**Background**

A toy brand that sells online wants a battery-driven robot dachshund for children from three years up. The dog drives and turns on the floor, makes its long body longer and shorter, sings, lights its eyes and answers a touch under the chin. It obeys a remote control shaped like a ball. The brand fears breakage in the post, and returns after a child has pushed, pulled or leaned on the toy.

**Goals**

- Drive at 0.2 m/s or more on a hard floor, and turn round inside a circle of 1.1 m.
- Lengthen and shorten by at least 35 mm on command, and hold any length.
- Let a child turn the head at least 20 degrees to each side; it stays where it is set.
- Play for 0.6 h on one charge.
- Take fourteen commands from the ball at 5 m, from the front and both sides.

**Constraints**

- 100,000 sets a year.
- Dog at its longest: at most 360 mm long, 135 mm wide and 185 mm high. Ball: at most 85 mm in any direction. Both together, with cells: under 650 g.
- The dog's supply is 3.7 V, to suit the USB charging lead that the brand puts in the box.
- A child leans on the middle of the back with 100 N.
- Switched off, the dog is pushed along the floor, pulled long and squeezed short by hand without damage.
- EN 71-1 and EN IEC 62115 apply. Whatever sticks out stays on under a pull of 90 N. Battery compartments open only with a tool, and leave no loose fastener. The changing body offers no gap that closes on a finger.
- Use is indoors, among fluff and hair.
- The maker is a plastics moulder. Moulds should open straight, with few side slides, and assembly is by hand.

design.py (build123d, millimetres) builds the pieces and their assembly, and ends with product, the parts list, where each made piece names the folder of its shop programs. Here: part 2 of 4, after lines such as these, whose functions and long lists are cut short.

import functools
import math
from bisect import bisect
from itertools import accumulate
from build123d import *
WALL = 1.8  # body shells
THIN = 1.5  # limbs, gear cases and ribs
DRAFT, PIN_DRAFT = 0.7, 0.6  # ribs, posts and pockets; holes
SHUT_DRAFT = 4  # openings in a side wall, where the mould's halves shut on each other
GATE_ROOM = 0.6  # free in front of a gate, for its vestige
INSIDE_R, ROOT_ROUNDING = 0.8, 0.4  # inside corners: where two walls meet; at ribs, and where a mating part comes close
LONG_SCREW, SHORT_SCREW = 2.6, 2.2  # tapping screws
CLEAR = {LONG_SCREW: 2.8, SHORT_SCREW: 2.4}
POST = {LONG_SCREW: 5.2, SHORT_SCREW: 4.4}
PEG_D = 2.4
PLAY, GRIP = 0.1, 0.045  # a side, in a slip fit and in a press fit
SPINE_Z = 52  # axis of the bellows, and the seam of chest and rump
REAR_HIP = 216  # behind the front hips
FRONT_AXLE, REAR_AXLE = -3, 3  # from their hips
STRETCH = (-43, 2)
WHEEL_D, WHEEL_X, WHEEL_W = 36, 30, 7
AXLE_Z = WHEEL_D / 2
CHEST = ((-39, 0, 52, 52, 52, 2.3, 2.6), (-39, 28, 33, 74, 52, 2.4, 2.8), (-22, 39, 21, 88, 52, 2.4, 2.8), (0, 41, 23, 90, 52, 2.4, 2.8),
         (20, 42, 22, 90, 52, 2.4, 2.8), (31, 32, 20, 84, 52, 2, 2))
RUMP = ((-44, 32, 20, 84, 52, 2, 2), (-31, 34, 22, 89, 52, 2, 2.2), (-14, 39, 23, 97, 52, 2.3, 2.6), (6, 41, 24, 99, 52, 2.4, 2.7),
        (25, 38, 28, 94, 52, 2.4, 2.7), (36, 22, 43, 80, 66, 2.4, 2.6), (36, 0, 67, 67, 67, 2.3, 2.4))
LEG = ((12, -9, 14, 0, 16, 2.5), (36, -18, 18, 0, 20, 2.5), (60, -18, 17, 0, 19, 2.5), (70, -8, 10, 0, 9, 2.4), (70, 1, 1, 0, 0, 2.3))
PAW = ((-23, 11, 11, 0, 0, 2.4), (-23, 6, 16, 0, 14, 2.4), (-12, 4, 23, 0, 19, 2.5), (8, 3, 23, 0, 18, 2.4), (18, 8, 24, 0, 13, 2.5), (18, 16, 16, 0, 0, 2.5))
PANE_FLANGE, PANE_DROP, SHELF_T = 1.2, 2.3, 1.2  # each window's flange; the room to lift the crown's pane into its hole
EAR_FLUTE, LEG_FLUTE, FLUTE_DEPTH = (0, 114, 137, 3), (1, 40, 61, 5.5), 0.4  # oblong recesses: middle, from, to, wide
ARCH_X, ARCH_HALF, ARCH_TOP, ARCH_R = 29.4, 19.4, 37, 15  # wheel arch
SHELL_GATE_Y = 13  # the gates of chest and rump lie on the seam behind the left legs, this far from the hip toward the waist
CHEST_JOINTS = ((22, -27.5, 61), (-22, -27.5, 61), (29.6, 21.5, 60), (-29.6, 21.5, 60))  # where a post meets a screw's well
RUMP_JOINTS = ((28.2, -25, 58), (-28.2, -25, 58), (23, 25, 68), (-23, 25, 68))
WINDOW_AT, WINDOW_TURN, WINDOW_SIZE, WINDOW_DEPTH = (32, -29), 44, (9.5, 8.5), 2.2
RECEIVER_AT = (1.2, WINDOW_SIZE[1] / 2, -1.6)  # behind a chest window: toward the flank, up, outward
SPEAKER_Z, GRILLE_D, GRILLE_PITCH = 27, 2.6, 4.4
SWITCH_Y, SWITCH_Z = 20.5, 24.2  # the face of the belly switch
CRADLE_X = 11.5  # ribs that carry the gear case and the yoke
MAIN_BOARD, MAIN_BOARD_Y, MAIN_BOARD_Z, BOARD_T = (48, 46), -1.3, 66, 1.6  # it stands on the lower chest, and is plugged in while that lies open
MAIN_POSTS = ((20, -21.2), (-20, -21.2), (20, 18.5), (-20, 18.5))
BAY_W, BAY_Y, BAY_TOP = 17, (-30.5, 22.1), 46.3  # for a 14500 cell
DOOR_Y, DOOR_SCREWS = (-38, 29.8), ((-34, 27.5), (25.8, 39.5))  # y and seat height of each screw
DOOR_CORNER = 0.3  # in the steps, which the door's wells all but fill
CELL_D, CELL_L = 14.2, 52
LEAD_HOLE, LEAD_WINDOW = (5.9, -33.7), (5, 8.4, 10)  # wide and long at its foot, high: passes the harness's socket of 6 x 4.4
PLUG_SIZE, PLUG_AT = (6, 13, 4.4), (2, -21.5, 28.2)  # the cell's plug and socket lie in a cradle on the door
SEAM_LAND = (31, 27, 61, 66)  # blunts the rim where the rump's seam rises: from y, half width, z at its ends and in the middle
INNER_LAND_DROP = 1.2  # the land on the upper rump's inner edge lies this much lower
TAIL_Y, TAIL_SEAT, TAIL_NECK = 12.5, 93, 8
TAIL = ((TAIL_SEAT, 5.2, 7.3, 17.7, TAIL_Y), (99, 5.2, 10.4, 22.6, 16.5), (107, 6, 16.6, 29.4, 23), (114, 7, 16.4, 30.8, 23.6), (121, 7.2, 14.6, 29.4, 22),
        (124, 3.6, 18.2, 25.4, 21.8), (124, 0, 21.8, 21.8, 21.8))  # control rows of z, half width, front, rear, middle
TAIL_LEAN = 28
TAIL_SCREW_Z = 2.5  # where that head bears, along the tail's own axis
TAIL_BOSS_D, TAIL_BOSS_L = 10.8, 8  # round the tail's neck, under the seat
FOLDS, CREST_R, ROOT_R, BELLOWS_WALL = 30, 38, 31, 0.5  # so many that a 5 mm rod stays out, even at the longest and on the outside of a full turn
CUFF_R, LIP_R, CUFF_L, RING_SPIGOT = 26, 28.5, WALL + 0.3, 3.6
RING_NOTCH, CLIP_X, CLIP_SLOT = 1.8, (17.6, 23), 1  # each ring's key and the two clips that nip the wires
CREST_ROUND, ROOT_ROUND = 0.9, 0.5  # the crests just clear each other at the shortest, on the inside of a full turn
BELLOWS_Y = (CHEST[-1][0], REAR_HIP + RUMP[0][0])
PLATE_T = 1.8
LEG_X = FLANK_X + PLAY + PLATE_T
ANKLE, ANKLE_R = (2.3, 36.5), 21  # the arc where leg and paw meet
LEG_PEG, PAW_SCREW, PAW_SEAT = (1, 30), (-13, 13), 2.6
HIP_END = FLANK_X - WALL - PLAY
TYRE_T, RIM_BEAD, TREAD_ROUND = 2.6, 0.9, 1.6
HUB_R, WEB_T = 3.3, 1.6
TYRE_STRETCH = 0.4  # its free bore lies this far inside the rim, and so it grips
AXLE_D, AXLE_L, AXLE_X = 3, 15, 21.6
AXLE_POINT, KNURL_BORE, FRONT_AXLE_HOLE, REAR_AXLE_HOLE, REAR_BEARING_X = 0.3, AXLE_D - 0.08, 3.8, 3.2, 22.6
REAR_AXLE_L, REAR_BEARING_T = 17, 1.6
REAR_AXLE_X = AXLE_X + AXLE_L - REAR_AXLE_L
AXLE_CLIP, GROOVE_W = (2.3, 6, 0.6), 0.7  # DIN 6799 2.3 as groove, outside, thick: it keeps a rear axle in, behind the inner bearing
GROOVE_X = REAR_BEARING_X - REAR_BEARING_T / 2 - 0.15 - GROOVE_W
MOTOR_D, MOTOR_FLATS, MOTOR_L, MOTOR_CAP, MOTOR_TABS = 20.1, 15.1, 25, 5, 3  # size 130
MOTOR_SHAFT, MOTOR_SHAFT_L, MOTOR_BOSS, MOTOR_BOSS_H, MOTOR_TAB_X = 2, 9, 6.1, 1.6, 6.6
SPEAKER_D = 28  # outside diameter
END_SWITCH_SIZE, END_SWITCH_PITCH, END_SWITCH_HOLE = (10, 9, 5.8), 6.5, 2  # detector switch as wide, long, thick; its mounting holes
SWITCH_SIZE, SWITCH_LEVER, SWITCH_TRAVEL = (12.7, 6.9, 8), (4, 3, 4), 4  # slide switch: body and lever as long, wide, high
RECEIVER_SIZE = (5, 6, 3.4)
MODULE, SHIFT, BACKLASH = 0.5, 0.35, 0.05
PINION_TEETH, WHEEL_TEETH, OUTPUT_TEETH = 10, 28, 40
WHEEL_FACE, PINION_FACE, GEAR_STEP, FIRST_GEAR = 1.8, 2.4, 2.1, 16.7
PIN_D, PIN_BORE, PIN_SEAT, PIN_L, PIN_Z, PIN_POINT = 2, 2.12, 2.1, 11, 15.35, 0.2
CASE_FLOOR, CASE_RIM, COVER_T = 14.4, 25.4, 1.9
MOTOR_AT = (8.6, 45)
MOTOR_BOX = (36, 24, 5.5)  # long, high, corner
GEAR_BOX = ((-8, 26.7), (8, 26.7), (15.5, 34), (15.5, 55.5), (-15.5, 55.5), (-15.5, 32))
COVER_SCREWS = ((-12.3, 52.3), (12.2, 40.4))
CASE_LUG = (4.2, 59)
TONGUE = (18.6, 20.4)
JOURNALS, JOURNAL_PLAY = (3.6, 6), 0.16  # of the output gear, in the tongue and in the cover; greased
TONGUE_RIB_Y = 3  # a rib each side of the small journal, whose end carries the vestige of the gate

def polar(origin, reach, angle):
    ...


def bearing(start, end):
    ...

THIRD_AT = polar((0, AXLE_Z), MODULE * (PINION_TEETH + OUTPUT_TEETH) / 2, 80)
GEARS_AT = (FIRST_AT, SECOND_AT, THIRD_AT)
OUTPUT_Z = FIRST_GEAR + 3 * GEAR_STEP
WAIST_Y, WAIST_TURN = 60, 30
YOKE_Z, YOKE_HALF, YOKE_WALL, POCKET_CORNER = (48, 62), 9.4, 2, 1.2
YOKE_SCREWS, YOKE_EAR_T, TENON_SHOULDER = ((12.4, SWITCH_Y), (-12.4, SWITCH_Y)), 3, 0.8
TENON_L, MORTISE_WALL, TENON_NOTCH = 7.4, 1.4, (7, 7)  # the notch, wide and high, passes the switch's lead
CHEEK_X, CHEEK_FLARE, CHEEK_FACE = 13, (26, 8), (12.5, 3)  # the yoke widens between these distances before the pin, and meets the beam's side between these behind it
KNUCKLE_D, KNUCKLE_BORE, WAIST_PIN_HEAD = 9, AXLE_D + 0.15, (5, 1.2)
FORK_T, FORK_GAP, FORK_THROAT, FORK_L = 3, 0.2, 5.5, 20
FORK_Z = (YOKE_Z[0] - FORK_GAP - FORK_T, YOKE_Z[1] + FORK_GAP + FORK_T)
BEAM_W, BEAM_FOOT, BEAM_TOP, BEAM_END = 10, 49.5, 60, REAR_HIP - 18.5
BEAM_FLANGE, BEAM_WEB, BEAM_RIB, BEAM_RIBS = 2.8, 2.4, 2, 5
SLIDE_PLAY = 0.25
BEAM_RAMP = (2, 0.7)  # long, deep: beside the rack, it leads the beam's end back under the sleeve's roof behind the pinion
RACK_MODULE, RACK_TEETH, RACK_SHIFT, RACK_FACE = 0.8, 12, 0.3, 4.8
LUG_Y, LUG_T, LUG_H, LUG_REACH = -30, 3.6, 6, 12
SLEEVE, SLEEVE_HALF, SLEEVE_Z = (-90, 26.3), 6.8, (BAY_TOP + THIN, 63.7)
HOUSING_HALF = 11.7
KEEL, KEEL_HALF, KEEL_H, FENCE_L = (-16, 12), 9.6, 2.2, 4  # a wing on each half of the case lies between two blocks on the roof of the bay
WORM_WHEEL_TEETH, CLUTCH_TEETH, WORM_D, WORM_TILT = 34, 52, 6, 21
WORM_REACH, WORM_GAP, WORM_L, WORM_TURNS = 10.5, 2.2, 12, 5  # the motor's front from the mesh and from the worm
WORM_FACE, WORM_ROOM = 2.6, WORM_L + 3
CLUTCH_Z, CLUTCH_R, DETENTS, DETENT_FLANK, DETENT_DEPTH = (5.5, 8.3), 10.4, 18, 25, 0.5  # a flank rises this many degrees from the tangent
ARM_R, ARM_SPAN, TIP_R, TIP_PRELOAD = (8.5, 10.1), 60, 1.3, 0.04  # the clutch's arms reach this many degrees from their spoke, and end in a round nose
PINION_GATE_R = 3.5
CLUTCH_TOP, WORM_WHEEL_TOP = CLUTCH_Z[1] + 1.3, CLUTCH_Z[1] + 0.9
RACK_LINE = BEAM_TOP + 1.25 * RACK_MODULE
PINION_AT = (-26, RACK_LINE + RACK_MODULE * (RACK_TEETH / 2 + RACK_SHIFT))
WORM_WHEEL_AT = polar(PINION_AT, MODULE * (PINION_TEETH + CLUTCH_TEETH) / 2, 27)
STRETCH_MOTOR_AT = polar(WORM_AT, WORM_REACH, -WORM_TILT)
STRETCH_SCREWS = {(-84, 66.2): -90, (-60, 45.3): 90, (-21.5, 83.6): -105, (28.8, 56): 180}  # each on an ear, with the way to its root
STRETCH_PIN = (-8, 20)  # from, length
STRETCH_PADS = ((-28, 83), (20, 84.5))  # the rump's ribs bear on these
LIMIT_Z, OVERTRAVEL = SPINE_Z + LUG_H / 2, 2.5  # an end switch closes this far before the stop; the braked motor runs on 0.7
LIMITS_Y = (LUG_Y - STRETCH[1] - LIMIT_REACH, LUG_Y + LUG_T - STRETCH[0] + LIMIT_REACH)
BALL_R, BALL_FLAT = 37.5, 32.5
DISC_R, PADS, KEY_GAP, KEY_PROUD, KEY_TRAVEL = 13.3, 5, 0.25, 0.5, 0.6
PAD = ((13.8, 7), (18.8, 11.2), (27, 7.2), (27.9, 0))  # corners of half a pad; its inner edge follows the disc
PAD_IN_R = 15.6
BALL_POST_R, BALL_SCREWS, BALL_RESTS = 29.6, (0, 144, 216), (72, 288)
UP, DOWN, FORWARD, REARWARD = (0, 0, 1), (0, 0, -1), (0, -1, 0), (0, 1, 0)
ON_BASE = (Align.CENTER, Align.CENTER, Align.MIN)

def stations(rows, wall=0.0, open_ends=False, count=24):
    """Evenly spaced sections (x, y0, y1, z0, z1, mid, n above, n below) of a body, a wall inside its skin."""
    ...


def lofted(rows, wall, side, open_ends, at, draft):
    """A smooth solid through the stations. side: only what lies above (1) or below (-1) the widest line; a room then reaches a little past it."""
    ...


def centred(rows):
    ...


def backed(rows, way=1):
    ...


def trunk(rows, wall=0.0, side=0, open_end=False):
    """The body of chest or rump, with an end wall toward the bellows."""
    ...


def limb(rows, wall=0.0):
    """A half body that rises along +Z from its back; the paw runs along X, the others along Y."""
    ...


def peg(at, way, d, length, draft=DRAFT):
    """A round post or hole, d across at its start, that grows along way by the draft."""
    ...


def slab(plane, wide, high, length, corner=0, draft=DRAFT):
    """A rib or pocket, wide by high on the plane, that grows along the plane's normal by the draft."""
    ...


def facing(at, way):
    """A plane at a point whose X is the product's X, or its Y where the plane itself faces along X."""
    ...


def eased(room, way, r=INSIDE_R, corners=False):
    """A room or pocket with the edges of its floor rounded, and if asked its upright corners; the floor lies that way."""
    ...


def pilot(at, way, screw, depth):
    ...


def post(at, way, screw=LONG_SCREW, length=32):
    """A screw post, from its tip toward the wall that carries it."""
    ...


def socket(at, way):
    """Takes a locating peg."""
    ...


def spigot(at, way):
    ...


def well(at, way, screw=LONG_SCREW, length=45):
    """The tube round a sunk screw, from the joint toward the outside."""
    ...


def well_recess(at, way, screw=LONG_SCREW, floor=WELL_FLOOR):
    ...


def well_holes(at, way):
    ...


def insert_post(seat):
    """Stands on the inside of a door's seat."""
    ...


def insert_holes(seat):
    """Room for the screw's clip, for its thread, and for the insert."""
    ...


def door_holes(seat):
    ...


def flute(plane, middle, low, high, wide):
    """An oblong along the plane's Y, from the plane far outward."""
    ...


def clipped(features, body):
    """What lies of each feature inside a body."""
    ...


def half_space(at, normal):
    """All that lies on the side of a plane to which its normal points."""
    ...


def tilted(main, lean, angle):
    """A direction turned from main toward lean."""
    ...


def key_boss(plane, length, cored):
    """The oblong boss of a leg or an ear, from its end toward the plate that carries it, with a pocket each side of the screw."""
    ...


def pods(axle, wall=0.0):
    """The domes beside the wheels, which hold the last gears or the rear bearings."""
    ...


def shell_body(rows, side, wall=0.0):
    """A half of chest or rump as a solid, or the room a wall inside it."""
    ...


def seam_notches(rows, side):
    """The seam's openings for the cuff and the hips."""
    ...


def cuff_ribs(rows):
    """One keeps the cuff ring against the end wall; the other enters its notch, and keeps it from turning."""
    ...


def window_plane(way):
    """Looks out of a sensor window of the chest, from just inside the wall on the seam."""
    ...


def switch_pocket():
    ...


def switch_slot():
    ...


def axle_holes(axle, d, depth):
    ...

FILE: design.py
def receiver_seat(way):
    """A back wall, and a rib that carries the receiver and backs the pane against a poke."""
    def rib(x0, x1, z0, z1, top):
        plane = window_plane(way)
        return slab(Plane(plane.from_local_coords((way * (x0 + x1) / 2, top, (z0 + z1) / 2)), x_dir=plane.x_dir, z_dir=DOWN), x1 - x0, z1 - z0, 25, draft=0.55)

    (x, y, face), (wide, high, thick) = RECEIVER_AT, RECEIVER_SIZE
    back, half = face - thick - PLAY, SHELF_T / 2
    return [rib(x - wide, x + wide / 2, back - SHELF_T, back, y + 1),  # runs into the screw's well
            rib(x - half, x + half, back - half, WINDOW_DEPTH - WALL - PANE_FLANGE + 0.4, y - high / 2 - 0.05),
            rib(x - half, x + half, face, 2 * WINDOW_DEPTH, -0.6)]


def board_posts():
    """Each is webbed to the nearest screw's well."""
    features = []
    for at, (*joint, joint_z), web_top in zip(MAIN_POSTS, CHEST_JOINTS, (SPINE_Z + 6, SPINE_Z + 6, YOKE_Z[0], YOKE_Z[0])):
        middle = (Vector(*at, web_top) + Vector(*joint, web_top)) / 2
        features.append(peg((*at, MAIN_BOARD_Z), DOWN, POST[SHORT_SCREW], 45, 0.55))
        features.append(slab(Plane(middle, x_dir=Vector(*joint) - Vector(*at), z_dir=DOWN), math.dist(at, joint), THIN, 35, draft=0.55))
    return features


def mortise():
    """Two cross walls between the cradle's ribs take the yoke's tenon; the rear one is slotted for the switch's lead."""
    walls = [slab(facing((0, SWITCH_Y + way * ((TENON_L + MORTISE_WALL) / 2 + PLAY), YOKE_Z[0]), DOWN), 2 * CRADLE_X, MORTISE_WALL, 30, draft=0.55) for way in (-1, 1)]
    return [walls[0], walls[1] - slab(facing((0, SWITCH_Y + TENON_L / 2, SWITCH_Z + SWITCH_SIZE[2]), UP), TENON_NOTCH[0], TENON_L, 20)]


def make_lower_chest():
    case_half, case_foot = MOTOR_BOX[0] / 2 + PLAY, MOTOR_AT[1] - MOTOR_BOX[1] / 2 - PLAY
    ring = CHEST[-1][0] - CUFF_L - BELLOWS_WALL - THIN - 0.2
    with BuildPart() as shell:
        add(shell_body(CHEST, -1))
        add(shell_body(CHEST, -1, WALL), mode=Mode.SUBTRACT)
        features = [well(at, DOWN) for at in CHEST_JOINTS]
        for x in (CRADLE_X, -CRADLE_X):  # cradle of the gear case and foot of the yoke
            spans = ((-40, FRONT_AXLE - case_half - 0.2, MOTOR_AT[1], 1.2), (FRONT_AXLE - case_half - 2, FRONT_AXLE - 10, case_foot, 1.2),
                     (FRONT_AXLE + 10, FRONT_AXLE + case_half + 2, case_foot, 1.2), (FRONT_AXLE + case_half + 0.2, ring - 0.4, YOKE_Z[0], WALL))
            features += [slab(facing((x, (a + b) / 2, top), DOWN), thick, b - a, top - 15) for a, b, top, thick in spans]
        backs = [(way * (TONGUE[0] - 3.2), FRONT_AXLE + y, AXLE_Z + 3) for way in (1, -1) for y in (TONGUE_RIB_Y, -TONGUE_RIB_Y)]
        features += [slab(facing(at, DOWN), 6, 1.2, 14) for at in backs]  # back the tongues while the wheels are pressed on
        features += [peg((x, y, YOKE_Z[0]), DOWN, POST[LONG_SCREW], 35) for x, y in YOKE_SCREWS]
        features += [*mortise(), *board_posts(), *receiver_seat(1), *receiver_seat(-1)]
        seat = (0, FRONT_AXLE, SPEAKER_Z)
        features.append(peg(seat, DOWN, SPEAKER_D + 0.2, 8) - peg(seat, DOWN, SPEAKER_D - 3, 8, -DRAFT))
        features += [slab(facing((0, FRONT_AXLE + way * (SPEAKER_D / 2 + 0.7), SPEAKER_Z + 1.5), DOWN), 6, 1.2, 10) for way in (1, -1)]
        features.append(slab(facing((0, SWITCH_Y, SWITCH_Z + 3), DOWN), SWITCH_SIZE[0] + 3, SWITCH_SIZE[1] + 3, 12))
        add(clipped(features, shell_body(CHEST, -1, WALL / 2) + half_space((0, 0, SPINE_Z + 0.2), UP)))
        add([hole for at in CHEST_JOINTS for hole in well_holes(at, DOWN)], mode=Mode.SUBTRACT)
        add([pilot((x, y, YOKE_Z[0]), DOWN, LONG_SCREW, 20) for x, y in YOKE_SCREWS], mode=Mode.SUBTRACT)
        add([pilot((x, y, MAIN_BOARD_Z), DOWN, SHORT_SCREW, 18) for x, y in MAIN_POSTS], mode=Mode.SUBTRACT)
        add([switch_pocket(), switch_slot()], mode=Mode.SUBTRACT)
        grille = [(i * GRILLE_PITCH, j * GRILLE_PITCH) for i in range(-2, 3) for j in range(-2, 3) if abs(i * j) < 4]
        add([peg((x, FRONT_AXLE + y, SPEAKER_Z), DOWN, GRILLE_D, 8, 0) for x, y in grille], mode=Mode.SUBTRACT)
        add([*axle_holes(FRONT_AXLE, FRONT_AXLE_HOLE, ARCH_X - 3), *seam_notches(CHEST, -1)], mode=Mode.SUBTRACT)
    return shell.part


def tail_recess():
    return peg((0, TAIL_Y, TAIL_SEAT), UP, 2 * TAIL[0][1] + 1.6, 8, 24)


def make_upper_rump():
    with BuildPart() as shell:
        add(shell_body(RUMP, 1))
        add(shell_body(RUMP, 1, WALL), mode=Mode.SUBTRACT)
        features = [post(at, UP) for at in RUMP_JOINTS]
        features += [slab(facing((0, y, z + PLAY), UP), 10, 1.4, 20) for y, z in STRETCH_PADS]  # hold the stretch case down
        features.append(peg((0, TAIL_Y, TAIL_SEAT - THIN), UP, 2 * TAIL[0][1] + 4, 8, 24))
        add(clipped([*features, *cuff_ribs(RUMP)], trunk(RUMP, WALL / 2)))
        add([spigot(at, DOWN) for at in RUMP_JOINTS])
        add(peg((0, TAIL_Y, TAIL_SEAT), DOWN, TAIL_BOSS_D, TAIL_BOSS_L, -DRAFT) - under_tail())
        add(tail_recess(), mode=Mode.SUBTRACT)
        add(tail_neck(PLAY, PIN_DRAFT), mode=Mode.SUBTRACT)
        chamfer([edge for edge in shell.edges().filter_by_position(Axis.Z, TAIL_SEAT - 0.01, TAIL_SEAT + 0.01)
                 if math.dist(tuple(edge @ 0.5)[:2], (0, TAIL_Y)) < TAIL_NECK / 2 + 2 * PLAY], 0.4)  # lead-in for the tail's neck
        add([*seam_notches(RUMP, 1), Pos(0, 0, -INNER_LAND_DROP) * seam_land(1)], mode=Mode.SUBTRACT)
    return shell.part


def bay(wall=0.0):
    """The cell's bay with a step for each screw of its door, open downward."""
    (front, front_z), (rear, rear_z) = DOOR_SCREWS
    rooms = ((*BAY_Y, BAY_TOP, INSIDE_R), (DOOR_Y[0], 0, front_z, DOOR_CORNER), (0, DOOR_Y[1], rear_z, DOOR_CORNER))
    shrink = math.tan(math.radians(DRAFT))
    with BuildPart() as block:
        for a, b, top, r in rooms:
            lean = (top - front_z) * shrink - wall
            room = slab(facing((0, (a + b) / 2, top + wall), DOWN), BAY_W - 2 * lean, b - a + 2 * wall, top + wall - 15)
            add(room if wall else eased(room, UP, r, corners=True))
    return block.part


def lead_window():
    """Opens the bay's front corner to the rump, beside the door's screw."""
    wide, long, high = LEAD_WINDOW
    return slab(facing((*LEAD_HOLE, DOOR_SCREWS[0][1] - PLAY), UP), wide, long, high, 1, -SHUT_DRAFT)


def seam_land(side=-1):
    """What lies over the land on the lower rump's rim, or under that on the upper rump's, below the tail."""
    front, half, low, top = SEAM_LAND
    beyond = top + 6 if side < 0 else low - 6
    with BuildPart() as land:
        with BuildSketch(Plane.XZ.offset(-front)):
            with BuildLine():
                ThreePointArc((-half, low), (0, top), (half, low))
                Polyline((half, low), (half + 6, beyond), (-half - 6, beyond), (-half, low))
            make_face()
        extrude(amount=-30)
    return land.part


def door_notch(at, out):
    """In the edge of a door's opening, over the door's gate."""
    return slab(Plane(at, x_dir=out, z_dir=DOWN), 2 * (GATE_ROOM - PLAY), 2.4, 6, 0.3)


def make_lower_rump():
    seats = [(0, y, z) for y, z in DOOR_SCREWS]
    with BuildPart() as shell:
        add(shell_body(RUMP, -1))
        add(shell_body(RUMP, -1, WALL), mode=Mode.SUBTRACT)
        add(clipped([bay(THIN)], trunk(RUMP, WALL / 2)))
        fillet(shell.edges(Select.NEW), INSIDE_R)
        add(clipped([well(at, DOWN) for at in RUMP_JOINTS], trunk(RUMP, WALL / 2)))
        ribs = [slab(facing((way * REAR_BEARING_X, REAR_AXLE, AXLE_Z + 3.6), DOWN), REAR_BEARING_T, 40, 24) for way in (1, -1)]
        add([part for rib, pod in zip(ribs, pods(REAR_AXLE, WALL / 2)) for part in clipped([rib], pod)])  # inner bearings
        fillet(shell.edges(Select.NEW), INSIDE_R)
        add([insert_post(seat) for seat in seats])
        fence_x, fence_y = (SLEEVE_HALF + PLAY + KEEL_HALF) / 2, (KEEL[0] - PLAY - FENCE_L / 2, KEEL[1] + PLAY + FENCE_L / 2)
        add([slab(facing((way * fence_x, y, SLEEVE_Z[0] + KEEL_H), DOWN), KEEL_HALF - SLEEVE_HALF - PLAY, FENCE_L, KEEL_H + 0.5) for way in (1, -1) for y in fence_y])
        add(bay(), mode=Mode.SUBTRACT)
        add([hole for seat in seats for hole in insert_holes(seat)], mode=Mode.SUBTRACT)
        add([lead_window(), seam_land(), door_notch((0, DOOR_Y[0], DOOR_SCREWS[0][1] - 3), FORWARD)], mode=Mode.SUBTRACT)
        add([hole for at in RUMP_JOINTS for hole in well_holes(at, DOWN)], mode=Mode.SUBTRACT)
        add([*axle_holes(REAR_AXLE, REAR_AXLE_HOLE, REAR_BEARING_X - 2), *seam_notches(RUMP, -1)], mode=Mode.SUBTRACT)
    return shell.part


def cell_centre():
    return (0, sum(BAY_Y) / 2, BAY_TOP - CELL_D / 2 - PLAY)


def make_battery_door():
    outline = Solid.make_box(BAY_W - 0.4, DOOR_Y[1] - DOOR_Y[0] - 0.3, 30, Plane((0.2 - BAY_W / 2, DOOR_Y[0] + 0.15, 15)))
    _, middle, axis = cell_centre()
    with BuildPart() as door:
        add(outline & trunk(RUMP, 0, -1))
        add(trunk(RUMP, THIN, -1), mode=Mode.SUBTRACT)
        features = [well((0, y, z), DOWN, SHORT_SCREW, 15) for y, z in DOOR_SCREWS]
        saddle = peg((0, BAY_Y[0], axis), REARWARD, CELL_D + 2 * PLAY, 60, 0)
        features += [slab(facing((0, middle + y, axis - 4), DOWN), 13, 1.2, 20) - saddle for y in (-6, 14)]
        cradle = slab(facing(Vector(PLUG_AT) - (0, 0, PLUG_SIZE[2] / 2), UP), PLUG_SIZE[0] + 2 * PLAY, PLUG_SIZE[1], PLUG_SIZE[2])
        features += [slab(facing(Vector(PLUG_AT) + (0, y, 0), DOWN), PLUG_SIZE[0] + 3, 1.2, 10) - cradle for y in (-4, 4)]
        add(clipped(features, trunk(RUMP, THIN / 2, -1)))
        add([hole for y, z in DOOR_SCREWS for hole in door_holes((0, y, z))], mode=Mode.SUBTRACT)
    return door.part


def tail_neck(margin=0.0, draft=0.0):
    """A stub with two flats, which keys the tail in the rump."""
    grown = margin + TAIL_BOSS_L * math.tan(math.radians(draft))
    with BuildPart() as neck:
        with BuildSketch(Plane((0, TAIL_Y, TAIL_SEAT - TAIL_BOSS_L))):
            Circle(TAIL_NECK / 2 + grown)
            Rectangle(TAIL_NECK - 1 + 2 * grown, 2 * TAIL_NECK, mode=Mode.INTERSECT)
        extrude(amount=TAIL_BOSS_L, taper=draft)
    return neck.part


def tail_place():
    """The tail's own frame: Z runs up its hollow."""
    return Pos(0, TAIL_Y - 2.2, TAIL_SEAT - 6) * Rot(-TAIL_LEAN, 0, 0)


def under_tail(margin=0.0):
    """What lies under the face on which the tail's screw bears, square to the tail."""
    return tail_place() * half_space((0, 0, TAIL_SCREW_Z + margin), DOWN)


def tail_core(before=0.0):
    """The hollow that a pin draws out of the tail, and the pilot of its screw."""
    return peg((0, 0, 32), DOWN, 2.8, 32 + before, PIN_DRAFT)


def make_tail():
    """Firm TPE of 90 Shore A. Its neck ends short of the rump's boss, so that the screw draws its shoulder onto the seat."""
    own = tail_place().inverse()
    upright = own * Plane((0, 0, 0), x_dir=UP, z_dir=REARWARD).location
    with BuildPart() as tail:
        add(lofted(centred([(*row, 2, 2) for row in TAIL]), 0, 0, True, upright, 0))
        add(own * (tail_neck() - under_tail(2 * PLAY)))
        add(tail_core(), mode=Mode.SUBTRACT)
    return tail.part


# ======== Bellows


def bellows_line():
    """Its outside as (r, z), from the front lip to the rear one; z = 0 at the chest's end."""
    length = BELLOWS_Y[1] - BELLOWS_Y[0]
    pitch = (length - 5) / (FOLDS - 1)
    front = [(LIP_R, -CUFF_L), (CUFF_R, -CUFF_L), (CUFF_R, 0.2), (ROOT_R + 0.5, 0.2)]
    folds = [point for k in range(FOLDS) for point in ((CREST_R + 0.5, 2.5 + k * pitch), (ROOT_R - 0.3, 2.5 + (k + 0.5) * pitch))][:-1]
    return [*front, *folds, *((r, length - z) for r, z in front[::-1])]


def round_folds(sketch, line, depth=0.0):
    """Rounds the crests and roots of a line that lies a depth under the outside."""
    for corners, r in ((line[4:-4:2], CREST_ROUND - depth), (line[5:-4:2], ROOT_ROUND + depth)):
        fillet([v for v in sketch.vertices() if any(math.dist((v.X, v.Y), p) < 1e-4 for p in corners)], r)


def make_bellows():
    line = bellows_line()
    inner = [(LIP_R, line[0][1] - BELLOWS_WALL)]
    for a, b, c in zip(line, line[1:], line[2:]):  # each corner moves in along its bisector
        first, second = (Vector(q[0] - p[0], q[1] - p[1]).normalized() for p, q in ((a, b), (b, c)))
        shift = (first + second) * (BELLOWS_WALL / (1 + first.dot(second)))
        inner.append((b[0] - shift.Y, b[1] + shift.X))
    inner.append((LIP_R, line[-1][1] + BELLOWS_WALL))
    with BuildPart() as bellows:
        with BuildSketch(Plane.XZ) as wall:
            Polygon(*line, *inner[::-1], align=None)
            round_folds(wall, line)
            round_folds(wall, inner, BELLOWS_WALL)
            fillet(wall.vertices().group_by(Axis.X)[0], BELLOWS_WALL)
        revolve(axis=Axis.Z)
    return bellows.part


def make_cuff_ring():
    """Its flange lies on z = 0; the spigot rises into the cuff."""
    spigot_d = 2 * (CUFF_R - BELLOWS_WALL) - PLAY
    with BuildPart() as ring:
        add(peg((0, 0, 0), DOWN, 2 * LIP_R, THIN, 0))
        add(peg((0, 0, 0), UP, spigot_d, RING_SPIGOT, -1))
        chamfer(ring.edges().group_by(Axis.Z)[-1], 0.4)
        add(peg((0, 0, RING_SPIGOT), DOWN, spigot_d - 2 * THIN, 6, -1), mode=Mode.SUBTRACT)
        with BuildSketch():  # clips
            with GridLocations(CLIP_X[0] + CUFF_R, 0, 2, 1):
                RectangleRounded(CUFF_R - CLIP_X[0], CLIP_SLOT + 4, 1.2)
            Rectangle(2 * CLIP_X[1], CLIP_SLOT, mode=Mode.SUBTRACT)
        extrude(amount=-THIN)
        with GridLocations(0, 2 * LIP_R, 1, 2):
            Box(RING_NOTCH, 2 * (LIP_R - CUFF_R - 0.2), 2 * THIN, mode=Mode.SUBTRACT)
    return ring.part


# ======== Legs and wheels


def ankle(margin, draft):
    return peg((*ANKLE, -1), UP, 2 * (ANKLE_R + margin), 26, draft)


def leg_body(wall=0.0):
    below = Solid.make_box(60, 28, 24, Plane((-30, 0, -1))) - ankle(-wall, -1)
    return limb(LEG, wall) - below


def paw_body(wall=0.0):
    return limb(PAW, wall) - ankle(wall + 0.05, 0.8)


@functools.cache
def make_left_leg_shell():
    with BuildPart() as leg:
        add(leg_body())
        add(leg_body(THIN), mode=Mode.SUBTRACT)
        add(flute(Plane.XY.offset(2), *LEG_FLUTE) - limb(LEG, FLUTE_DEPTH), mode=Mode.SUBTRACT)
        add(clipped([post((0, SPINE_Z, 0), UP), socket((*LEG_PEG, 0), UP)], limb(LEG, THIN / 2)))
    return leg.part


@functools.cache
def make_left_paw():
    with BuildPart() as paw:
        add(paw_body())
        add(paw_body(THIN), mode=Mode.SUBTRACT)
        add(clipped([post((*PAW_SCREW, PAW_SEAT), UP, SHORT_SCREW)], limb(PAW, THIN / 2)))
    return paw.part


def sole(rows):
    """The back of a half body, as a flat face."""
    cuts = stations(backed(rows))
    sides = [[(r[0], r[i]) if rows is PAW else (r[i], r[0]) for r in cuts] for i in (1, 2)]
    with BuildSketch() as face:
        with BuildLine():
            Spline(sides[0])
            Spline(sides[1])
            Line(sides[0][0], sides[1][0])
            Line(sides[0][-1], sides[1][-1])
        make_face()
    return face.sketch


def gate_reliefs():
    """Shallow pockets in a leg's plate, over the gate of the chest or of the rump."""
    return [slab(facing((way * SHELL_GATE_Y, SPINE_Z, GATE_ROOM - PLAY - PLATE_T), DOWN), 4.4, 3.6, 1, 0.5, 10) for way in (1, -1)]


@functools.cache
def make_left_leg_plate():
    with BuildPart() as plate:
        with BuildSketch():
            add([sole(LEG), sole(PAW)])
        extrude(amount=PLATE_T, dir=DOWN)
        add(key_boss(facing((0, SPINE_Z, HIP_END - LEG_X), UP), LEG_X - HIP_END - 1, LEG_X - HIP_END - PLATE_T))
        add(gate_reliefs(), mode=Mode.SUBTRACT)
        add(peg((*LEG_PEG, 0), UP, PEG_D, 3, -2))
        add(well((*PAW_SCREW, PAW_SEAT), DOWN, SHORT_SCREW, PAW_SEAT))
        add(well_recess((*PAW_SCREW, PAW_SEAT), DOWN, SHORT_SCREW, THIN), mode=Mode.SUBTRACT)
        add([peg((*PAW_SCREW, PAW_SEAT), DOWN, CLEAR[SHORT_SCREW], THIN, 0), peg((0, SPINE_Z, 0), DOWN, CLEAR[LONG_SCREW], 6, 0)], mode=Mode.SUBTRACT)
    return plate.part


def mirrored(piece):
    with BuildPart() as other:
        add(piece)
        mirror(about=Plane.XY, mode=Mode.REPLACE)
    return other.part


def make_right_leg_shell():
    return mirrored(make_left_leg_shell())


def make_right_paw():
    return mirrored(make_left_paw())


def make_right_leg_plate():
    return mirrored(make_left_leg_plate())


def rim_line():
    """The rim's outside as (r, z): a ridge round its middle keeps the tyre on."""
    r, mid = WHEEL_D / 2 - TYRE_T, WHEEL_W / 2
    return [(r - 0.06, 0), (r, mid - 1), (r + RIM_BEAD, mid - 0.7), (r + RIM_BEAD, mid + 0.7), (r, mid + 1), (r - 0.06, WHEEL_W)]


def wheel_section(outside, r):
    """Rim, web and hub as (r, z), with a blind bore for the axle; r is the rim's inside."""
    low, high, hub, bore = (WHEEL_W - WEB_T) / 2, (WHEEL_W + WEB_T) / 2, HUB_R, KNURL_BORE / 2
    inner, outer, bottom = ARCH_X + 0.25 - WHEEL_X, LEG_X - PLATE_T - GATE_ROOM - WHEEL_X, AXLE_X + AXLE_L - WHEEL_X
    return [*outside, (r + 0.05, WHEEL_W), (r, high), (hub, high), (hub - 0.1, outer - 0.3), (hub - 0.4, outer), (0, outer), (0, bottom), (bore, bottom),
            (bore, inner + 0.3), (bore + 0.3, inner), (hub - 0.1, inner), (hub, low), (r, low), (r + 0.05, 0)]


def make_front_wheel():
    with BuildPart() as wheel:
        with BuildSketch(Plane.XZ):
            Polygon(*wheel_section(rim_line(), WHEEL_D / 2 - TYRE_T - THIN), align=None)
        revolve(axis=Axis.Z)
    return wheel.part


def make_rear_wheel():
    """Hard and slippery, without a tyre: it trails, and skids only once the waist is at its stop."""
    r = WHEEL_D / 2
    with BuildPart() as wheel:
        with BuildSketch(Plane.XZ) as profile:
            Polygon(*wheel_section([(r - 0.06, 0), (r, WHEEL_W / 2), (r - 0.06, WHEEL_W)], r - TYRE_T), align=None)
            fillet(profile.vertices().group_by(Axis.X)[-2], TREAD_ROUND)
        revolve(axis=Axis.Z)
    return wheel.part


def make_tyre():
    with BuildPart() as tyre:
        with BuildSketch(Plane.XZ) as profile:
            Polygon((WHEEL_D / 2, 0), (WHEEL_D / 2, WHEEL_W), *((r - TYRE_STRETCH, z) for r, z in rim_line()[::-1]), align=None)
            fillet(profile.vertices().group_by(Axis.X)[-1], TREAD_ROUND)
        revolve(axis=Axis.Z)
    return tyre.part


def steel_pin(d, length, point):
    with BuildPart() as pin:
        Cylinder(d / 2, length, align=ON_BASE)
        chamfer(pin.edges().filter_by(GeomType.CIRCLE), point)
    return pin.part


def make_drive_axle():
    """Knurled all along, for the output gear and the wheel."""
    return steel_pin(AXLE_D, AXLE_L, AXLE_POINT)


def make_rear_axle():
    """Knurled at the wheel's end, and grooved for its clip at the other."""
    with BuildPart() as axle:
        add(steel_pin(AXLE_D, REAR_AXLE_L, AXLE_POINT))
        with BuildSketch(Plane.XY.offset(GROOVE_X - REAR_AXLE_X)):
            Circle(AXLE_D)
            Circle(AXLE_CLIP[0] / 2, mode=Mode.SUBTRACT)
        extrude(amount=GROOVE_W, mode=Mode.SUBTRACT)
    return axle.part


def make_waist_pin():
    """Its head bears on z = 0; it is knurled under the head, and tight in both arms of the fork."""
    with BuildPart() as pin:
        Cylinder(AXLE_D / 2, FORK_Z[1] - FORK_Z[0], align=(Align.CENTER, Align.CENTER, Align.MAX))
        chamfer(pin.edges().group_by(Axis.Z)[0], AXLE_POINT)
        Cylinder(WAIST_PIN_HEAD[0] / 2, WAIST_PIN_HEAD[1], align=ON_BASE)
    return pin.part


def make_gear_pin():
    return steel_pin(PIN_D, PIN_L, PIN_POINT)


def make_stretch_pin():
    return steel_pin(PIN_D, STRETCH_PIN[1], PIN_POINT)


# ======== Gears


def gear_outline(module, teeth, shift, backlash=BACKLASH):
    """Involute teeth of 20 degrees, the first along +X."""
    pressure, pitch = math.radians(20), module * teeth / 2
    base, root = pitch * math.cos(pressure), pitch - (1.25 - shift) * module
    tip = pitch + ((0.85 if shift > 0 else 1) + shift) * module
    thick = module * (math.pi / 2 + 2 * shift * math.tan(pressure)) - backlash

    def flank(r, way):
        roll = math.acos(min(base / r, 1))
        return polar((0, 0), r, way * math.degrees(thick / 2 / pitch + math.tan(pressure) - pressure - math.tan(roll) + roll))

    foot = max(base, root)
    tooth = [Edge.make_three_point_arc(*(flank(r, way) for r in (foot, (foot + tip) / 2, tip))) for way in (-1, 1)]
    tooth.append(Edge.make_line(flank(tip, -1), flank(tip, 1)))
    if base > root:
        tooth += [Edge.make_line(flank(root, way), flank(base, way)) for way in (-1, 1)]
    tooth.append(Edge.make_line(flank(root, 1), Vector(flank(root, -1)).rotate(Axis.Z, 360 / teeth)))
    return Face(Wire([edge.rotate(Axis.Z, 360 * k / teeth) for k in range(teeth) for edge in tooth]))


def toothed(module, teeth, shift, start, end, backlash=BACKLASH):
    return Solid.extrude(Pos(0, 0, start) * gear_outline(module, teeth, shift, backlash), (0, 0, end - start))


def meshed(driver_at, driver_turn, driver_teeth, at, teeth):
    """The turn of a gear whose gap takes the driver's tooth."""
    line = bearing(driver_at, at)
    return (line + 180 + 180 / teeth - (driver_turn - line) * driver_teeth / teeth) % (360 / teeth)


def make_motor_pinion():
    with BuildPart() as pinion:
        add(toothed(MODULE, PINION_TEETH, SHIFT, 0, 4))
        Hole(MOTOR_SHAFT / 2 - GRIP)  # pressed on the shaft's knurl
    return pinion.part

def make_compound_gear():
    with BuildPart() as gear:
        add(toothed(MODULE, WHEEL_TEETH, -SHIFT, 0, WHEEL_FACE))
        add(toothed(MODULE, PINION_TEETH, SHIFT, WHEEL_FACE, WHEEL_FACE + PINION_FACE))
        Hole(PIN_BORE / 2)
    return gear.part


def make_output_gear():
    top = CASE_RIM + COVER_T - OUTPUT_Z
    with BuildPart() as gear:
        add(toothed(MODULE, OUTPUT_TEETH, -SHIFT, 0, GEAR_STEP))
        add(peg((0, 0, GEAR_STEP), UP, JOURNALS[1] + 1.6, 0.2, 0))
        add(peg((0, 0, GEAR_STEP), UP, JOURNALS[1], top - GEAR_STEP, 0))
        add(peg((0, 0, 0), DOWN, JOURNALS[1], OUTPUT_Z - TONGUE[1] - PLAY, 0))
        add(peg((0, 0, TONGUE[1] + PLAY - OUTPUT_Z), DOWN, JOURNALS[0], TONGUE[1] - TONGUE[0], 0))
        chamfer(gear.edges().group_by(Axis.Z)[0], 0.3)
        add([peg((0, 0, top), DOWN, KNURL_BORE, CASE_RIM + COVER_T - AXLE_X, 0), peg((0, 0, top - 0.3), UP, KNURL_BORE, 0.3, 45)], mode=Mode.SUBTRACT)
    return gear.part


def make_worm():
    """Right-handed, one start."""
    lead, root, tip = math.pi * MODULE, WORM_D / 2 - 1.25 * MODULE, WORM_D / 2 + 0.9 * MODULE
    spread = lambda r: 180 * (lead / 2 - 0.06 + 2 * (WORM_D / 2 - r) * math.tan(math.radians(20))) / lead
    with BuildSketch() as across:
        with BuildLine():
            for way in (1, -1):
                Spline([polar((0, 0), r, way * spread(r)) for r in (root + (tip - root) * k / 6 for k in range(7))])
            ThreePointArc(polar((0, 0), tip, -spread(tip)), (tip, 0), polar((0, 0), tip, spread(tip)))
            ThreePointArc(polar((0, 0), root, -spread(root)), (-root, 0), polar((0, 0), root, spread(root)))
        make_face()
    turn = Solid.extrude_linear_with_rotation(across.face(), (0, 0, 0), (0, 0, lead), 360)
    with BuildPart() as worm:
        Cylinder(root - 0.1, WORM_L - WORM_TURNS * lead, align=ON_BASE)
        with Locations([(0, 0, WORM_L - k * lead) for k in range(WORM_TURNS, 0, -1)]):
            add(turn)
        Hole(MOTOR_SHAFT / 2 - GRIP)  # pressed on the shaft's knurl
    return worm.part


def long_bore(start, end):
    """A running bore that is narrowest in its middle."""
    return [peg((0, 0, (start + end) / 2), way, PIN_BORE - 0.02, (end - start) / 2, PIN_DRAFT) for way in (UP, DOWN)]


def make_worm_wheel():
    hub = CLUTCH_Z[0] - 0.3
    with BuildPart() as gear:
        add(toothed(MODULE, WORM_WHEEL_TEETH, 0, -WORM_FACE / 2, WORM_FACE / 2))
        add(peg((0, 0, hub), DOWN, 6.4, hub, 2))
        add(toothed(MODULE, PINION_TEETH, SHIFT, hub, WORM_WHEEL_TOP))
        add(long_bore(-WORM_FACE / 2, WORM_WHEEL_TOP), mode=Mode.SUBTRACT)
    return gear.part


def make_clutch_gear():
    """A ring of shallow V detents inside its teeth takes the noses of the rack pinion's arms."""
    apex = CLUTCH_R + DETENT_DEPTH - TIP_R + (TIP_R - TIP_PRELOAD) / math.cos(math.radians(DETENT_FLANK))
    with BuildPart() as gear:
        add(toothed(MODULE, CLUTCH_TEETH, -SHIFT, CLUTCH_Z[0], CLUTCH_TOP))
        with BuildSketch(Plane.XY.offset(CLUTCH_Z[0])):
            Circle(CLUTCH_R)
            with PolarLocations(apex, DETENTS):
                Polygon((0, 0), polar((0, 0), 2, 90 + DETENT_FLANK), polar((0, 0), 2, -90 - DETENT_FLANK), align=None)
        extrude(amount=CLUTCH_Z[1] - CLUTCH_Z[0] + PLAY, mode=Mode.SUBTRACT)
        with Locations((0, 0, CLUTCH_Z[1] + GATE_ROOM - 1.5)):  # the pinion's gate runs in this groove when the clutch slips
            Torus(PINION_GATE_R, 1.5, mode=Mode.SUBTRACT)
        Hole(PIN_BORE / 2)
    return gear.part


def make_rack_pinion():
    """With the slip clutch's four spring arms, two of each hand: it lets go at about 30 N on the rack, pulled or pushed."""
    inner, outer = ARM_R
    with BuildPart() as pinion:
        add(toothed(RACK_MODULE, RACK_TEETH, RACK_SHIFT, -RACK_FACE / 2, CLUTCH_Z[0], 0.08))
        with BuildSketch(Plane.XY.offset(CLUTCH_Z[1])):
            Circle(outer)
            Circle(inner, mode=Mode.SUBTRACT)
            with PolarLocations(0, 2):
                Polygon((0, 0), polar((0, 0), 30, ARM_SPAN), polar((0, 0), 30, 180 - ARM_SPAN), align=None, mode=Mode.SUBTRACT)
            with Locations([polar((0, 0), CLUTCH_R + DETENT_DEPTH - TIP_R, spoke + hand * ARM_SPAN) for spoke in (0, 180) for hand in (1, -1)]):
                Circle(TIP_R)
        extrude(amount=CLUTCH_Z[0] - CLUTCH_Z[1])
        with BuildSketch(Plane.XY.offset(CLUTCH_Z[1])):  # hub and spokes
            Circle(6.6)
            Rectangle(inner + outer, 2.4)
        extrude(amount=CLUTCH_Z[0] - CLUTCH_Z[1], taper=DRAFT)
        add(long_bore(-RACK_FACE / 2, CLUTCH_Z[1]), mode=Mode.SUBTRACT)
    return pinion.part


# ======== Spine


def yoke_outline():
    """Seen from above; each cheek lies where the beam's side comes to at the end of the swing."""
    cheek = [Vector(BEAM_W / 2, reach).rotate(Axis.Z, -WAIST_TURN) + (0, WAIST_Y) for reach in CHEEK_FACE]
    half = [(YOKE_HALF, SWITCH_Y - (TENON_L + TENON_SHOULDER) / 2), (YOKE_HALF, WAIST_Y - CHEEK_FLARE[0]), (CHEEK_X, WAIST_Y - CHEEK_FLARE[1]), (CHEEK_X, cheek[0].Y), *((p.X, p.Y) for p in cheek)]
    with BuildSketch() as outline:
        Polygon(*half, *((-x, y) for x, y in half[::-1]), align=None)
        with Locations((0, WAIST_Y)):
            Circle(KNUCKLE_D / 2)
        fillet(outline.vertices().filter_by_position(Axis.Y, SWITCH_Y, WAIST_Y + 1), 0.5)
    return outline.sketch


def yoke_pockets():
    """Open downward: one each side of the middle rib, and one in the tenon."""
    (low, top), foot = YOKE_Z, SWITCH_Z + SWITCH_SIZE[2] + PLAY
    with BuildPart() as pockets:
        with BuildSketch(Plane.XY.offset(low)):
            add(yoke_outline())
            offset(amount=-YOKE_WALL)
            with Locations((0, SWITCH_Y)):
                Rectangle(2 * CHEEK_X, TENON_L, mode=Mode.SUBTRACT)
                Rectangle(YOKE_WALL, 2 * WAIST_Y, mode=Mode.SUBTRACT)
            with Locations((0, WAIST_Y)):
                Circle(KNUCKLE_D / 2, mode=Mode.SUBTRACT)
        extrude(amount=top - low - YOKE_WALL, taper=0.55)
        upright = pockets.edges().filter_by_position(Axis.Z, low + 1, top - YOKE_WALL - 1)
        fillet(upright - upright.filter_by_position(Axis.Y, SWITCH_Y + TENON_L, WAIST_Y - CHEEK_FLARE[0] + 1), POCKET_CORNER)
        with BuildSketch(Plane((0, SWITCH_Y, foot))):
            RectangleRounded(2 * (YOKE_HALF - YOKE_WALL), TENON_L - 2 * WALL, POCKET_CORNER)
        extrude(amount=top - YOKE_WALL - foot, taper=0.55)
        fillet(pockets.edges().group_by(Axis.Z)[-1], INSIDE_R)
    return pockets.part


def knuckle_bore():
    """Narrowest in its middle, where the mould's two pins meet."""
    return [peg((0, WAIST_Y, sum(YOKE_Z) / 2), way, KNUCKLE_BORE, (YOKE_Z[1] - YOKE_Z[0]) / 2, 0.55) for way in (DOWN, UP)]


def make_spine_yoke():
    """Its hollow tenon stands in the lower chest, takes the spine's bending there, and holds the power switch down."""
    (low, top), foot = YOKE_Z, SWITCH_Z + SWITCH_SIZE[2] + PLAY
    with BuildPart() as yoke:
        with BuildSketch(Plane.XY.offset(low)):
            add(yoke_outline())
        extrude(amount=top - low, taper=0.55)
        with BuildSketch(Plane((0, SWITCH_Y, low))):  # ears
            RectangleRounded(2 * YOKE_SCREWS[0][0] + 6, TENON_L + 2 * TENON_SHOULDER, 2)
            with Locations([(x, 0) for x, _ in YOKE_SCREWS]):
                Circle(CLEAR[LONG_SCREW] / 2, mode=Mode.SUBTRACT)
        extrude(amount=YOKE_EAR_T, taper=0.55)
        with BuildSketch(facing((0, SWITCH_Y, low), DOWN)):  # tenon
            Rectangle(2 * YOKE_HALF, TENON_L)
        extrude(amount=low - foot, taper=0.55)
        add(yoke_pockets(), mode=Mode.SUBTRACT)
        add(slab(facing((0, SWITCH_Y + TENON_L / 2, foot + TENON_NOTCH[1]), DOWN), TENON_NOTCH[0], TENON_L, TENON_NOTCH[1]), mode=Mode.SUBTRACT)
        add([*knuckle_bore(), peg((0, WAIST_Y, top - 0.5), UP, KNUCKLE_BORE, 0.5, 45)], mode=Mode.SUBTRACT)
    return yoke.part


def make_rack_beam():
    """An I-beam with cross ribs, forked at its front for the waist."""
    pitch, flank = math.pi * RACK_MODULE, math.tan(math.radians(20))
    half = lambda z: pitch / 4 - 0.04 + (RACK_LINE - z) * flank
    crest, lug = RACK_LINE + RACK_MODULE, REAR_HIP + LUG_Y + LUG_T / 2
    front, throat, neck = WAIST_Y - KNUCKLE_D / 2, WAIST_Y + FORK_THROAT, WAIST_Y + FORK_L

    def body(inset):
        """From the fork's root to the rear end."""
        root, end = throat + BEAM_FLANGE, BEAM_END - inset
        return [(root, FORK_Z[0] + inset), (neck, BEAM_FOOT + inset), (end, BEAM_FOOT + inset), (end, BEAM_TOP - inset), (neck, BEAM_TOP - inset), (root, FORK_Z[1] - inset)]

    with BuildPart() as beam:
        with BuildSketch(Plane.YZ):
            Polygon((front, FORK_Z[0]), *body(0), (front, FORK_Z[1]), align=None)
            with Locations((throat, sum(FORK_Z) / 2)):
                Rectangle(FORK_L, FORK_Z[1] - FORK_Z[0] - 2 * FORK_T, align=(Align.MAX, Align.CENTER), mode=Mode.SUBTRACT)
        extrude(amount=BEAM_W / 2, both=True, taper=0.55)
        fillet([edge for side in (0, -1) for edge in beam.edges().group_by(Axis.X)[side]], ROOT_ROUNDING)  # clear of the sleeve's corners
        for way in (1, -1):
            with BuildSketch(Plane.YZ.offset(way * BEAM_W / 2)):
                Polygon(*body(BEAM_FLANGE), align=None)
                with Locations([(neck + k * (lug - neck) / BEAM_RIBS, LIMIT_Z) for k in range(BEAM_RIBS)]):
                    Rectangle(BEAM_RIB, 2 * BEAM_W, mode=Mode.SUBTRACT)
                with Locations((lug, LIMIT_Z)):
                    Rectangle(LUG_T, 2 * BEAM_W, mode=Mode.SUBTRACT)
            extrude(amount=way * (BEAM_WEB - BEAM_W) / 2, taper=DRAFT, mode=Mode.SUBTRACT)
            with BuildSketch(Plane.YZ.offset(way * BEAM_W / 2)):
                long, deep = BEAM_RAMP
                Polygon((BEAM_END - 2 * long, BEAM_TOP + deep), (BEAM_END + long, BEAM_TOP - 2 * deep), (BEAM_END + long, BEAM_TOP + deep), align=None)
            extrude(amount=way * (RACK_FACE - BEAM_W) / 2, taper=DRAFT, mode=Mode.SUBTRACT)
        with BuildSketch(Plane.YZ):
            with Locations([(REAR_HIP + PINION_AT[0] + (k + 0.5) * pitch, 0) for k in range(-20, 3)]):
                Polygon((-half(BEAM_TOP - PLAY), BEAM_TOP - PLAY), (half(BEAM_TOP - PLAY), BEAM_TOP - PLAY), (half(crest), crest), (-half(crest), crest), align=None)
        extrude(amount=RACK_FACE / 2, both=True)
        with BuildSketch(Plane.YZ.offset(-BEAM_W / 2)):  # works the end switches, and stops the stroke
            with Locations((lug, LIMIT_Z)):
                Rectangle(LUG_T, LUG_H)
        extrude(amount=BEAM_W / 2 - LUG_REACH, taper=0.55)
        add(waist_bore(FORK_Z[1] - FORK_Z[0]), mode=Mode.SUBTRACT)
    return beam.part


def waist_bore(length):
    return peg((0, WAIST_Y, FORK_Z[0]), UP, KNURL_BORE, length, 0)


# ======== Gear cases


def make_gear_case():
    """One half: motor pockets inward, gear room outward. Two of them, turned half round, make the case."""
    floor = CASE_FLOOR + THIN
    u, v = MOTOR_AT
    with BuildSketch() as outline:
        Polygon(*GEAR_BOX, align=None)
        fillet(outline.vertices(), 3)
    with BuildPart() as case:
        with BuildSketch(Plane.XY.offset(floor)):
            with Locations((0, v)):
                RectangleRounded(*MOTOR_BOX)
        extrude(amount=-floor, taper=0.6)
        add(Solid.extrude_taper(Pos(0, 0, CASE_FLOOR) * outline.face(), (0, 0, CASE_RIM - CASE_FLOOR), DRAFT))
        with BuildSketch(Plane.XY.offset(CASE_RIM)):
            add(outline.sketch)
            offset(amount=-THIN + 0.1)
        extrude(amount=floor - CASE_RIM, taper=DRAFT, mode=Mode.SUBTRACT)
        fillet(case.faces(Select.LAST).sort_by(Axis.Z)[0].edges(), INSIDE_R - PLAY)
        add(slab(Plane((0, 26, TONGUE[1])), 40, 15, 6), mode=Mode.SUBTRACT)  # open toward the dome, for the last stage
        with BuildSketch(Plane.XY.offset(TONGUE[0])):
            with Locations((0, AXLE_Z)):
                Circle(4.5)
                Rectangle(9, GEAR_BOX[0][1] + 1 - AXLE_Z, align=(Align.CENTER, Align.MIN))
                Circle((JOURNALS[0] + JOURNAL_PLAY) / 2, mode=Mode.SUBTRACT)
        extrude(amount=TONGUE[1] - TONGUE[0])
        add([peg((*at, FIRST_GEAR + k * GEAR_STEP - PLAY), DOWN, 4, FIRST_GEAR + k * GEAR_STEP - floor + 0.3) for k, at in enumerate(GEARS_AT)])
        add(slab(facing((THIRD_AT[0], THIRD_AT[1] - 1.8, TONGUE[1]), DOWN), 3, 1.6, TONGUE[1] - floor + 0.3))
        add([peg((*at, CASE_RIM), DOWN, POST[SHORT_SCREW] + 0.4, CASE_RIM - floor + 0.3) for at in COVER_SCREWS])
        add([well((*CASE_LUG, 0), UP, SHORT_SCREW, floor), peg((-CASE_LUG[0], CASE_LUG[1], 0), UP, POST[SHORT_SCREW] + 0.6, floor)])
        add([eased(slab(facing((x, v, CASE_FLOOR), DOWN), MOTOR_FLATS + 0.15, MOTOR_D + 0.15, CASE_FLOOR, 3.8, 0.6), UP) for x in (u, -u)], mode=Mode.SUBTRACT)
        add(peg((-u, v, MOTOR_L + MOTOR_TABS / 2 - CASE_FLOOR + PLAY), UP, 4, 3))  # bears on the other motor's rear end
        add(slab(facing((-u - 0.6, v + MOTOR_BOX[1] / 2, CASE_FLOOR), DOWN), 3.4, 6, CASE_FLOOR), mode=Mode.SUBTRACT)  # for its leads
        add(peg((u, v, CASE_FLOOR), UP, MOTOR_BOSS + PLAY, THIN, 0), mode=Mode.SUBTRACT)
        add([peg((*at, PIN_Z - 0.05), UP, PIN_SEAT, 8, PIN_DRAFT) for at in GEARS_AT], mode=Mode.SUBTRACT)
        add([pilot((*at, CASE_RIM), DOWN, SHORT_SCREW, CASE_RIM - floor) for at in COVER_SCREWS], mode=Mode.SUBTRACT)
        add([well_recess((*CASE_LUG, 0), UP, SHORT_SCREW, THIN), peg((*CASE_LUG, 0), UP, CLEAR[SHORT_SCREW], THIN, 0)], mode=Mode.SUBTRACT)
        add(pilot((-CASE_LUG[0], CASE_LUG[1], 0), UP, SHORT_SCREW, floor - THIN), mode=Mode.SUBTRACT)
    return case.part


def make_gear_cover():
    with BuildPart() as cover:
        with BuildSketch(Plane.XY.offset(CASE_RIM)) as outline:
            Polygon((-5.5, AXLE_Z - 5.5), (5.5, AXLE_Z - 5.5), *GEAR_BOX[2:], align=None)
            fillet(outline.vertices(), 3)
            with Locations((0, AXLE_Z)):
                Circle((JOURNALS[1] + JOURNAL_PLAY) / 2, mode=Mode.SUBTRACT)
            with Locations(COVER_SCREWS):
                Circle(CLEAR[SHORT_SCREW] / 2, mode=Mode.SUBTRACT)
        extrude(amount=COVER_T)
        for k, at in enumerate(GEARS_AT):
            tip = FIRST_GEAR + k * GEAR_STEP + WHEEL_FACE + PINION_FACE + PLAY
            add(peg((*at, tip), UP, 4, CASE_RIM - tip + 0.3))
            add(peg((*at, tip), UP, PIN_SEAT, PIN_Z + PIN_L + 0.05 - tip, 0), mode=Mode.SUBTRACT)
    return cover.part


def worm_plane():
    """Lies in the stretch case's seam, at the motor's front, with X along the can."""
    return Plane(STRETCH_MOTOR_AT, x_dir=tilted((1, 0, 0), FORWARD, WORM_TILT), z_dir=UP)


def limit_plane(k):
    """Where an end switch lies on the right half of the stretch case; the plungers face each other."""
    way = (1, -1)[k]
    return Plane((LIMITS_Y[k], LIMIT_Z, -SLEEVE_HALF), x_dir=(0, way, 0), z_dir=DOWN)


def tray(way, x0, x1, y0, y1, depth, plane=Plane.XY, draft=0.6):
    """A block or pocket that stands on the stretch case's seam, and narrows toward one side. way: 1 left, -1 right."""
    middle = Plane(plane.from_local_coords(((x0 + x1) / 2, (y0 + y1) / 2)), x_dir=plane.x_dir, z_dir=(0, 0, way))
    return Solid.extrude_taper(Face.make_rect(x1 - x0, y1 - y0, middle), (0, 0, way * depth), draft)


def drums(way, margin, less=0.0):
    """The housings of the clutch gear and the worm wheel."""
    depth = (HOUSING_HALF if way > 0 else SLEEVE_HALF) - less
    return [peg((*at, 0), (0, 0, way), MODULE * (teeth + 2) + 2 * margin, depth, -0.9) for at, teeth in ((PINION_AT, CLUTCH_TEETH), (WORM_WHEEL_AT, WORM_WHEEL_TEETH))]


def stretch_rooms(way):
    """The rooms in a half of the stretch case: for the beam and its teeth, the gears, the worm, the motor and its tabs, and the beam's lug."""
    out, plane, can, boss = (0, 0, way), worm_plane(), MOTOR_FLATS / 2 + 0.15, MOTOR_BOSS / 2 + PLAY
    rooms = [eased(tray(way, SLEEVE[0] - 1, SLEEVE[1] - THIN, BEAM_FOOT - 0.2, BEAM_TOP + SLIDE_PLAY, BEAM_W / 2 + SLIDE_PLAY), out, ROOT_ROUNDING),
             eased(tray(way, SLEEVE[0] - 1, SLEEVE[1] - THIN, BEAM_TOP - 1, RACK_LINE + RACK_MODULE + 0.4, RACK_FACE / 2 + 0.4), out, ROOT_ROUNDING),
             *(eased(drum, out) for drum in drums(way, 0.35, THIN)),
             eased(tray(way, -WORM_ROOM, -THIN, -4, 4, SLEEVE_HALF - THIN, plane), out, corners=True),
             eased(tray(way, -0.12, MOTOR_L + 0.2, -can, can, MOTOR_D / 2 + PLAY, plane), out, corners=True),
             peg(plane.from_local_coords((-2, 0)), plane.x_dir, MOTOR_BOSS + PLAY, 3, 0),
             tray(way, MOTOR_L - 1, MOTOR_L + 3, -boss, boss, 8.2, plane, SHUT_DRAFT)]
    if way < 0:
        rooms.append(tray(way, LUG_Y - STRETCH[1] - 0.05, LUG_Y + LUG_T - STRETCH[0] + 0.05, SPINE_Z - 0.3, SPINE_Z + LUG_H + 0.3, SLEEVE_HALF + 1))
    return rooms


def before_sleeve(way):
    """What lies in front of the sleeve's mouth, which leans back from the seam."""
    return half_space((SLEEVE[0], SPINE_Z, 0), tilted((-1, 0, 0), (0, 0, way), SHUT_DRAFT))


def pin_reach(way):
    return abs(STRETCH_PIN[0] + (STRETCH_PIN[1] if way > 0 else 0))


def pin_bores(way):
    return [peg((*at, way * (pin_reach(way) + 0.05)), (0, 0, -way), PIN_SEAT, pin_reach(way), PIN_DRAFT) for at in (PINION_AT, WORM_WHEEL_AT)]


def screw_holes(way):
    return [peg((*at, 0), UP, CLEAR[SHORT_SCREW], SLEEVE_HALF, PIN_DRAFT) if way > 0 else pilot((*at, 0), DOWN, SHORT_SCREW, SLEEVE_HALF) for at in STRETCH_SCREWS]


def stretch_case(way):
    """A half of the stretch drive's case, with the sleeve in which the beam slides."""
    out, deep, can = (0, 0, way), HOUSING_HALF if way > 0 else SLEEVE_HALF, MOTOR_FLATS / 2 + 0.15 + THIN
    thrust = (CLUTCH_TOP, WORM_WHEEL_TOP) if way > 0 else (RACK_FACE / 2, WORM_FACE / 2)
    with BuildPart() as case:
        add(tray(way, *SLEEVE, *SLEEVE_Z, SLEEVE_HALF))
        add(tray(way, *KEEL, SLEEVE_Z[0], SLEEVE_Z[0] + KEEL_H, KEEL_HALF))
        add(drums(way, THIN + 0.35))
        add(tray(way, -WORM_ROOM - THIN, 0, -5.5, 5.5, SLEEVE_HALF, worm_plane()))
        add(tray(way, -THIN, MOTOR_L + THIN + 0.2, -can, can, HOUSING_HALF, worm_plane()))
        add([tray(way, y - 1.2, y + 1.2, z - 3.2, z, SLEEVE_HALF) for y, z in STRETCH_PADS])
        with BuildSketch(*(Plane(polar(at, 0.8, turn), x_dir=polar((0, 0), 1, turn), z_dir=out) for at, turn in STRETCH_SCREWS.items())):
            SlotCenterToCenter(1.6, POST[SHORT_SCREW] + 1)
        extrude(amount=THIN if way > 0 else SLEEVE_HALF, taper=0.6)
        add([peg((*at, way * (deep - 0.5)), out, 4.4, pin_reach(way) + 1.6 - deep, -0.6) for at in (PINION_AT, WORM_WHEEL_AT)])
        for room in (*stretch_rooms(way), before_sleeve(way)):
            add(room, mode=Mode.SUBTRACT)
        add([peg((*at, way * (z + PLAY)), out, 4, deep - z - 1) for at, z in zip((PINION_AT, WORM_WHEEL_AT), thrust)])
        add(pin_bores(way), mode=Mode.SUBTRACT)
        add(screw_holes(way), mode=Mode.SUBTRACT)
        if way < 0:  # pegs for the end switches
            add([peg(limit_plane(k).from_local_coords((side * END_SWITCH_PITCH / 2, 0)), out, END_SWITCH_HOLE - PLAY, 3, 0) for k in (0, 1) for side in (1, -1)])
    return case.part


def make_left_stretch_case():
    return stretch_case(1)


def make_right_stretch_case():
    return stretch_case(-1)


# ======== Ball


def globe(r):
    return Solid.make_sphere(r, Plane.XZ)


def ball_body(side, wall=0.0):
    """The ball with the flat that it stands on, drafted away from the seam toward one side."""
    return globe(BALL_R - wall) - half_space((0, wall - BALL_FLAT, 0), tilted(FORWARD, (0, 0, side), 0.55))


def on_ball(angle, z):
    return (*polar((0, 0), BALL_POST_R, angle), z)


def key_prism(outer, margin):
    """The disc, or one of the five pads round it, before it is split into keys."""
    if not outer:
        return peg((0, 0, 14), UP, 2 * (DISC_R + margin), 26, -0.55)
    with BuildPart() as pad:
        with BuildSketch(Plane.XY.offset(14)):
            Polygon((PAD[0][0] - 2, 0), *((x, -y) for x, y in PAD[:-1]), *PAD[::-1], align=None)
            if margin:
                offset(amount=margin, kind=Kind.INTERSECTION)
        extrude(amount=26, taper=0.55)
        add(peg((0, 0, 13), UP, 2 * (PAD_IN_R - margin), 28, 0.55), mode=Mode.SUBTRACT)
    return pad.part


def pad_turns():
    return [180 + k * 360 / PADS for k in range(PADS)]
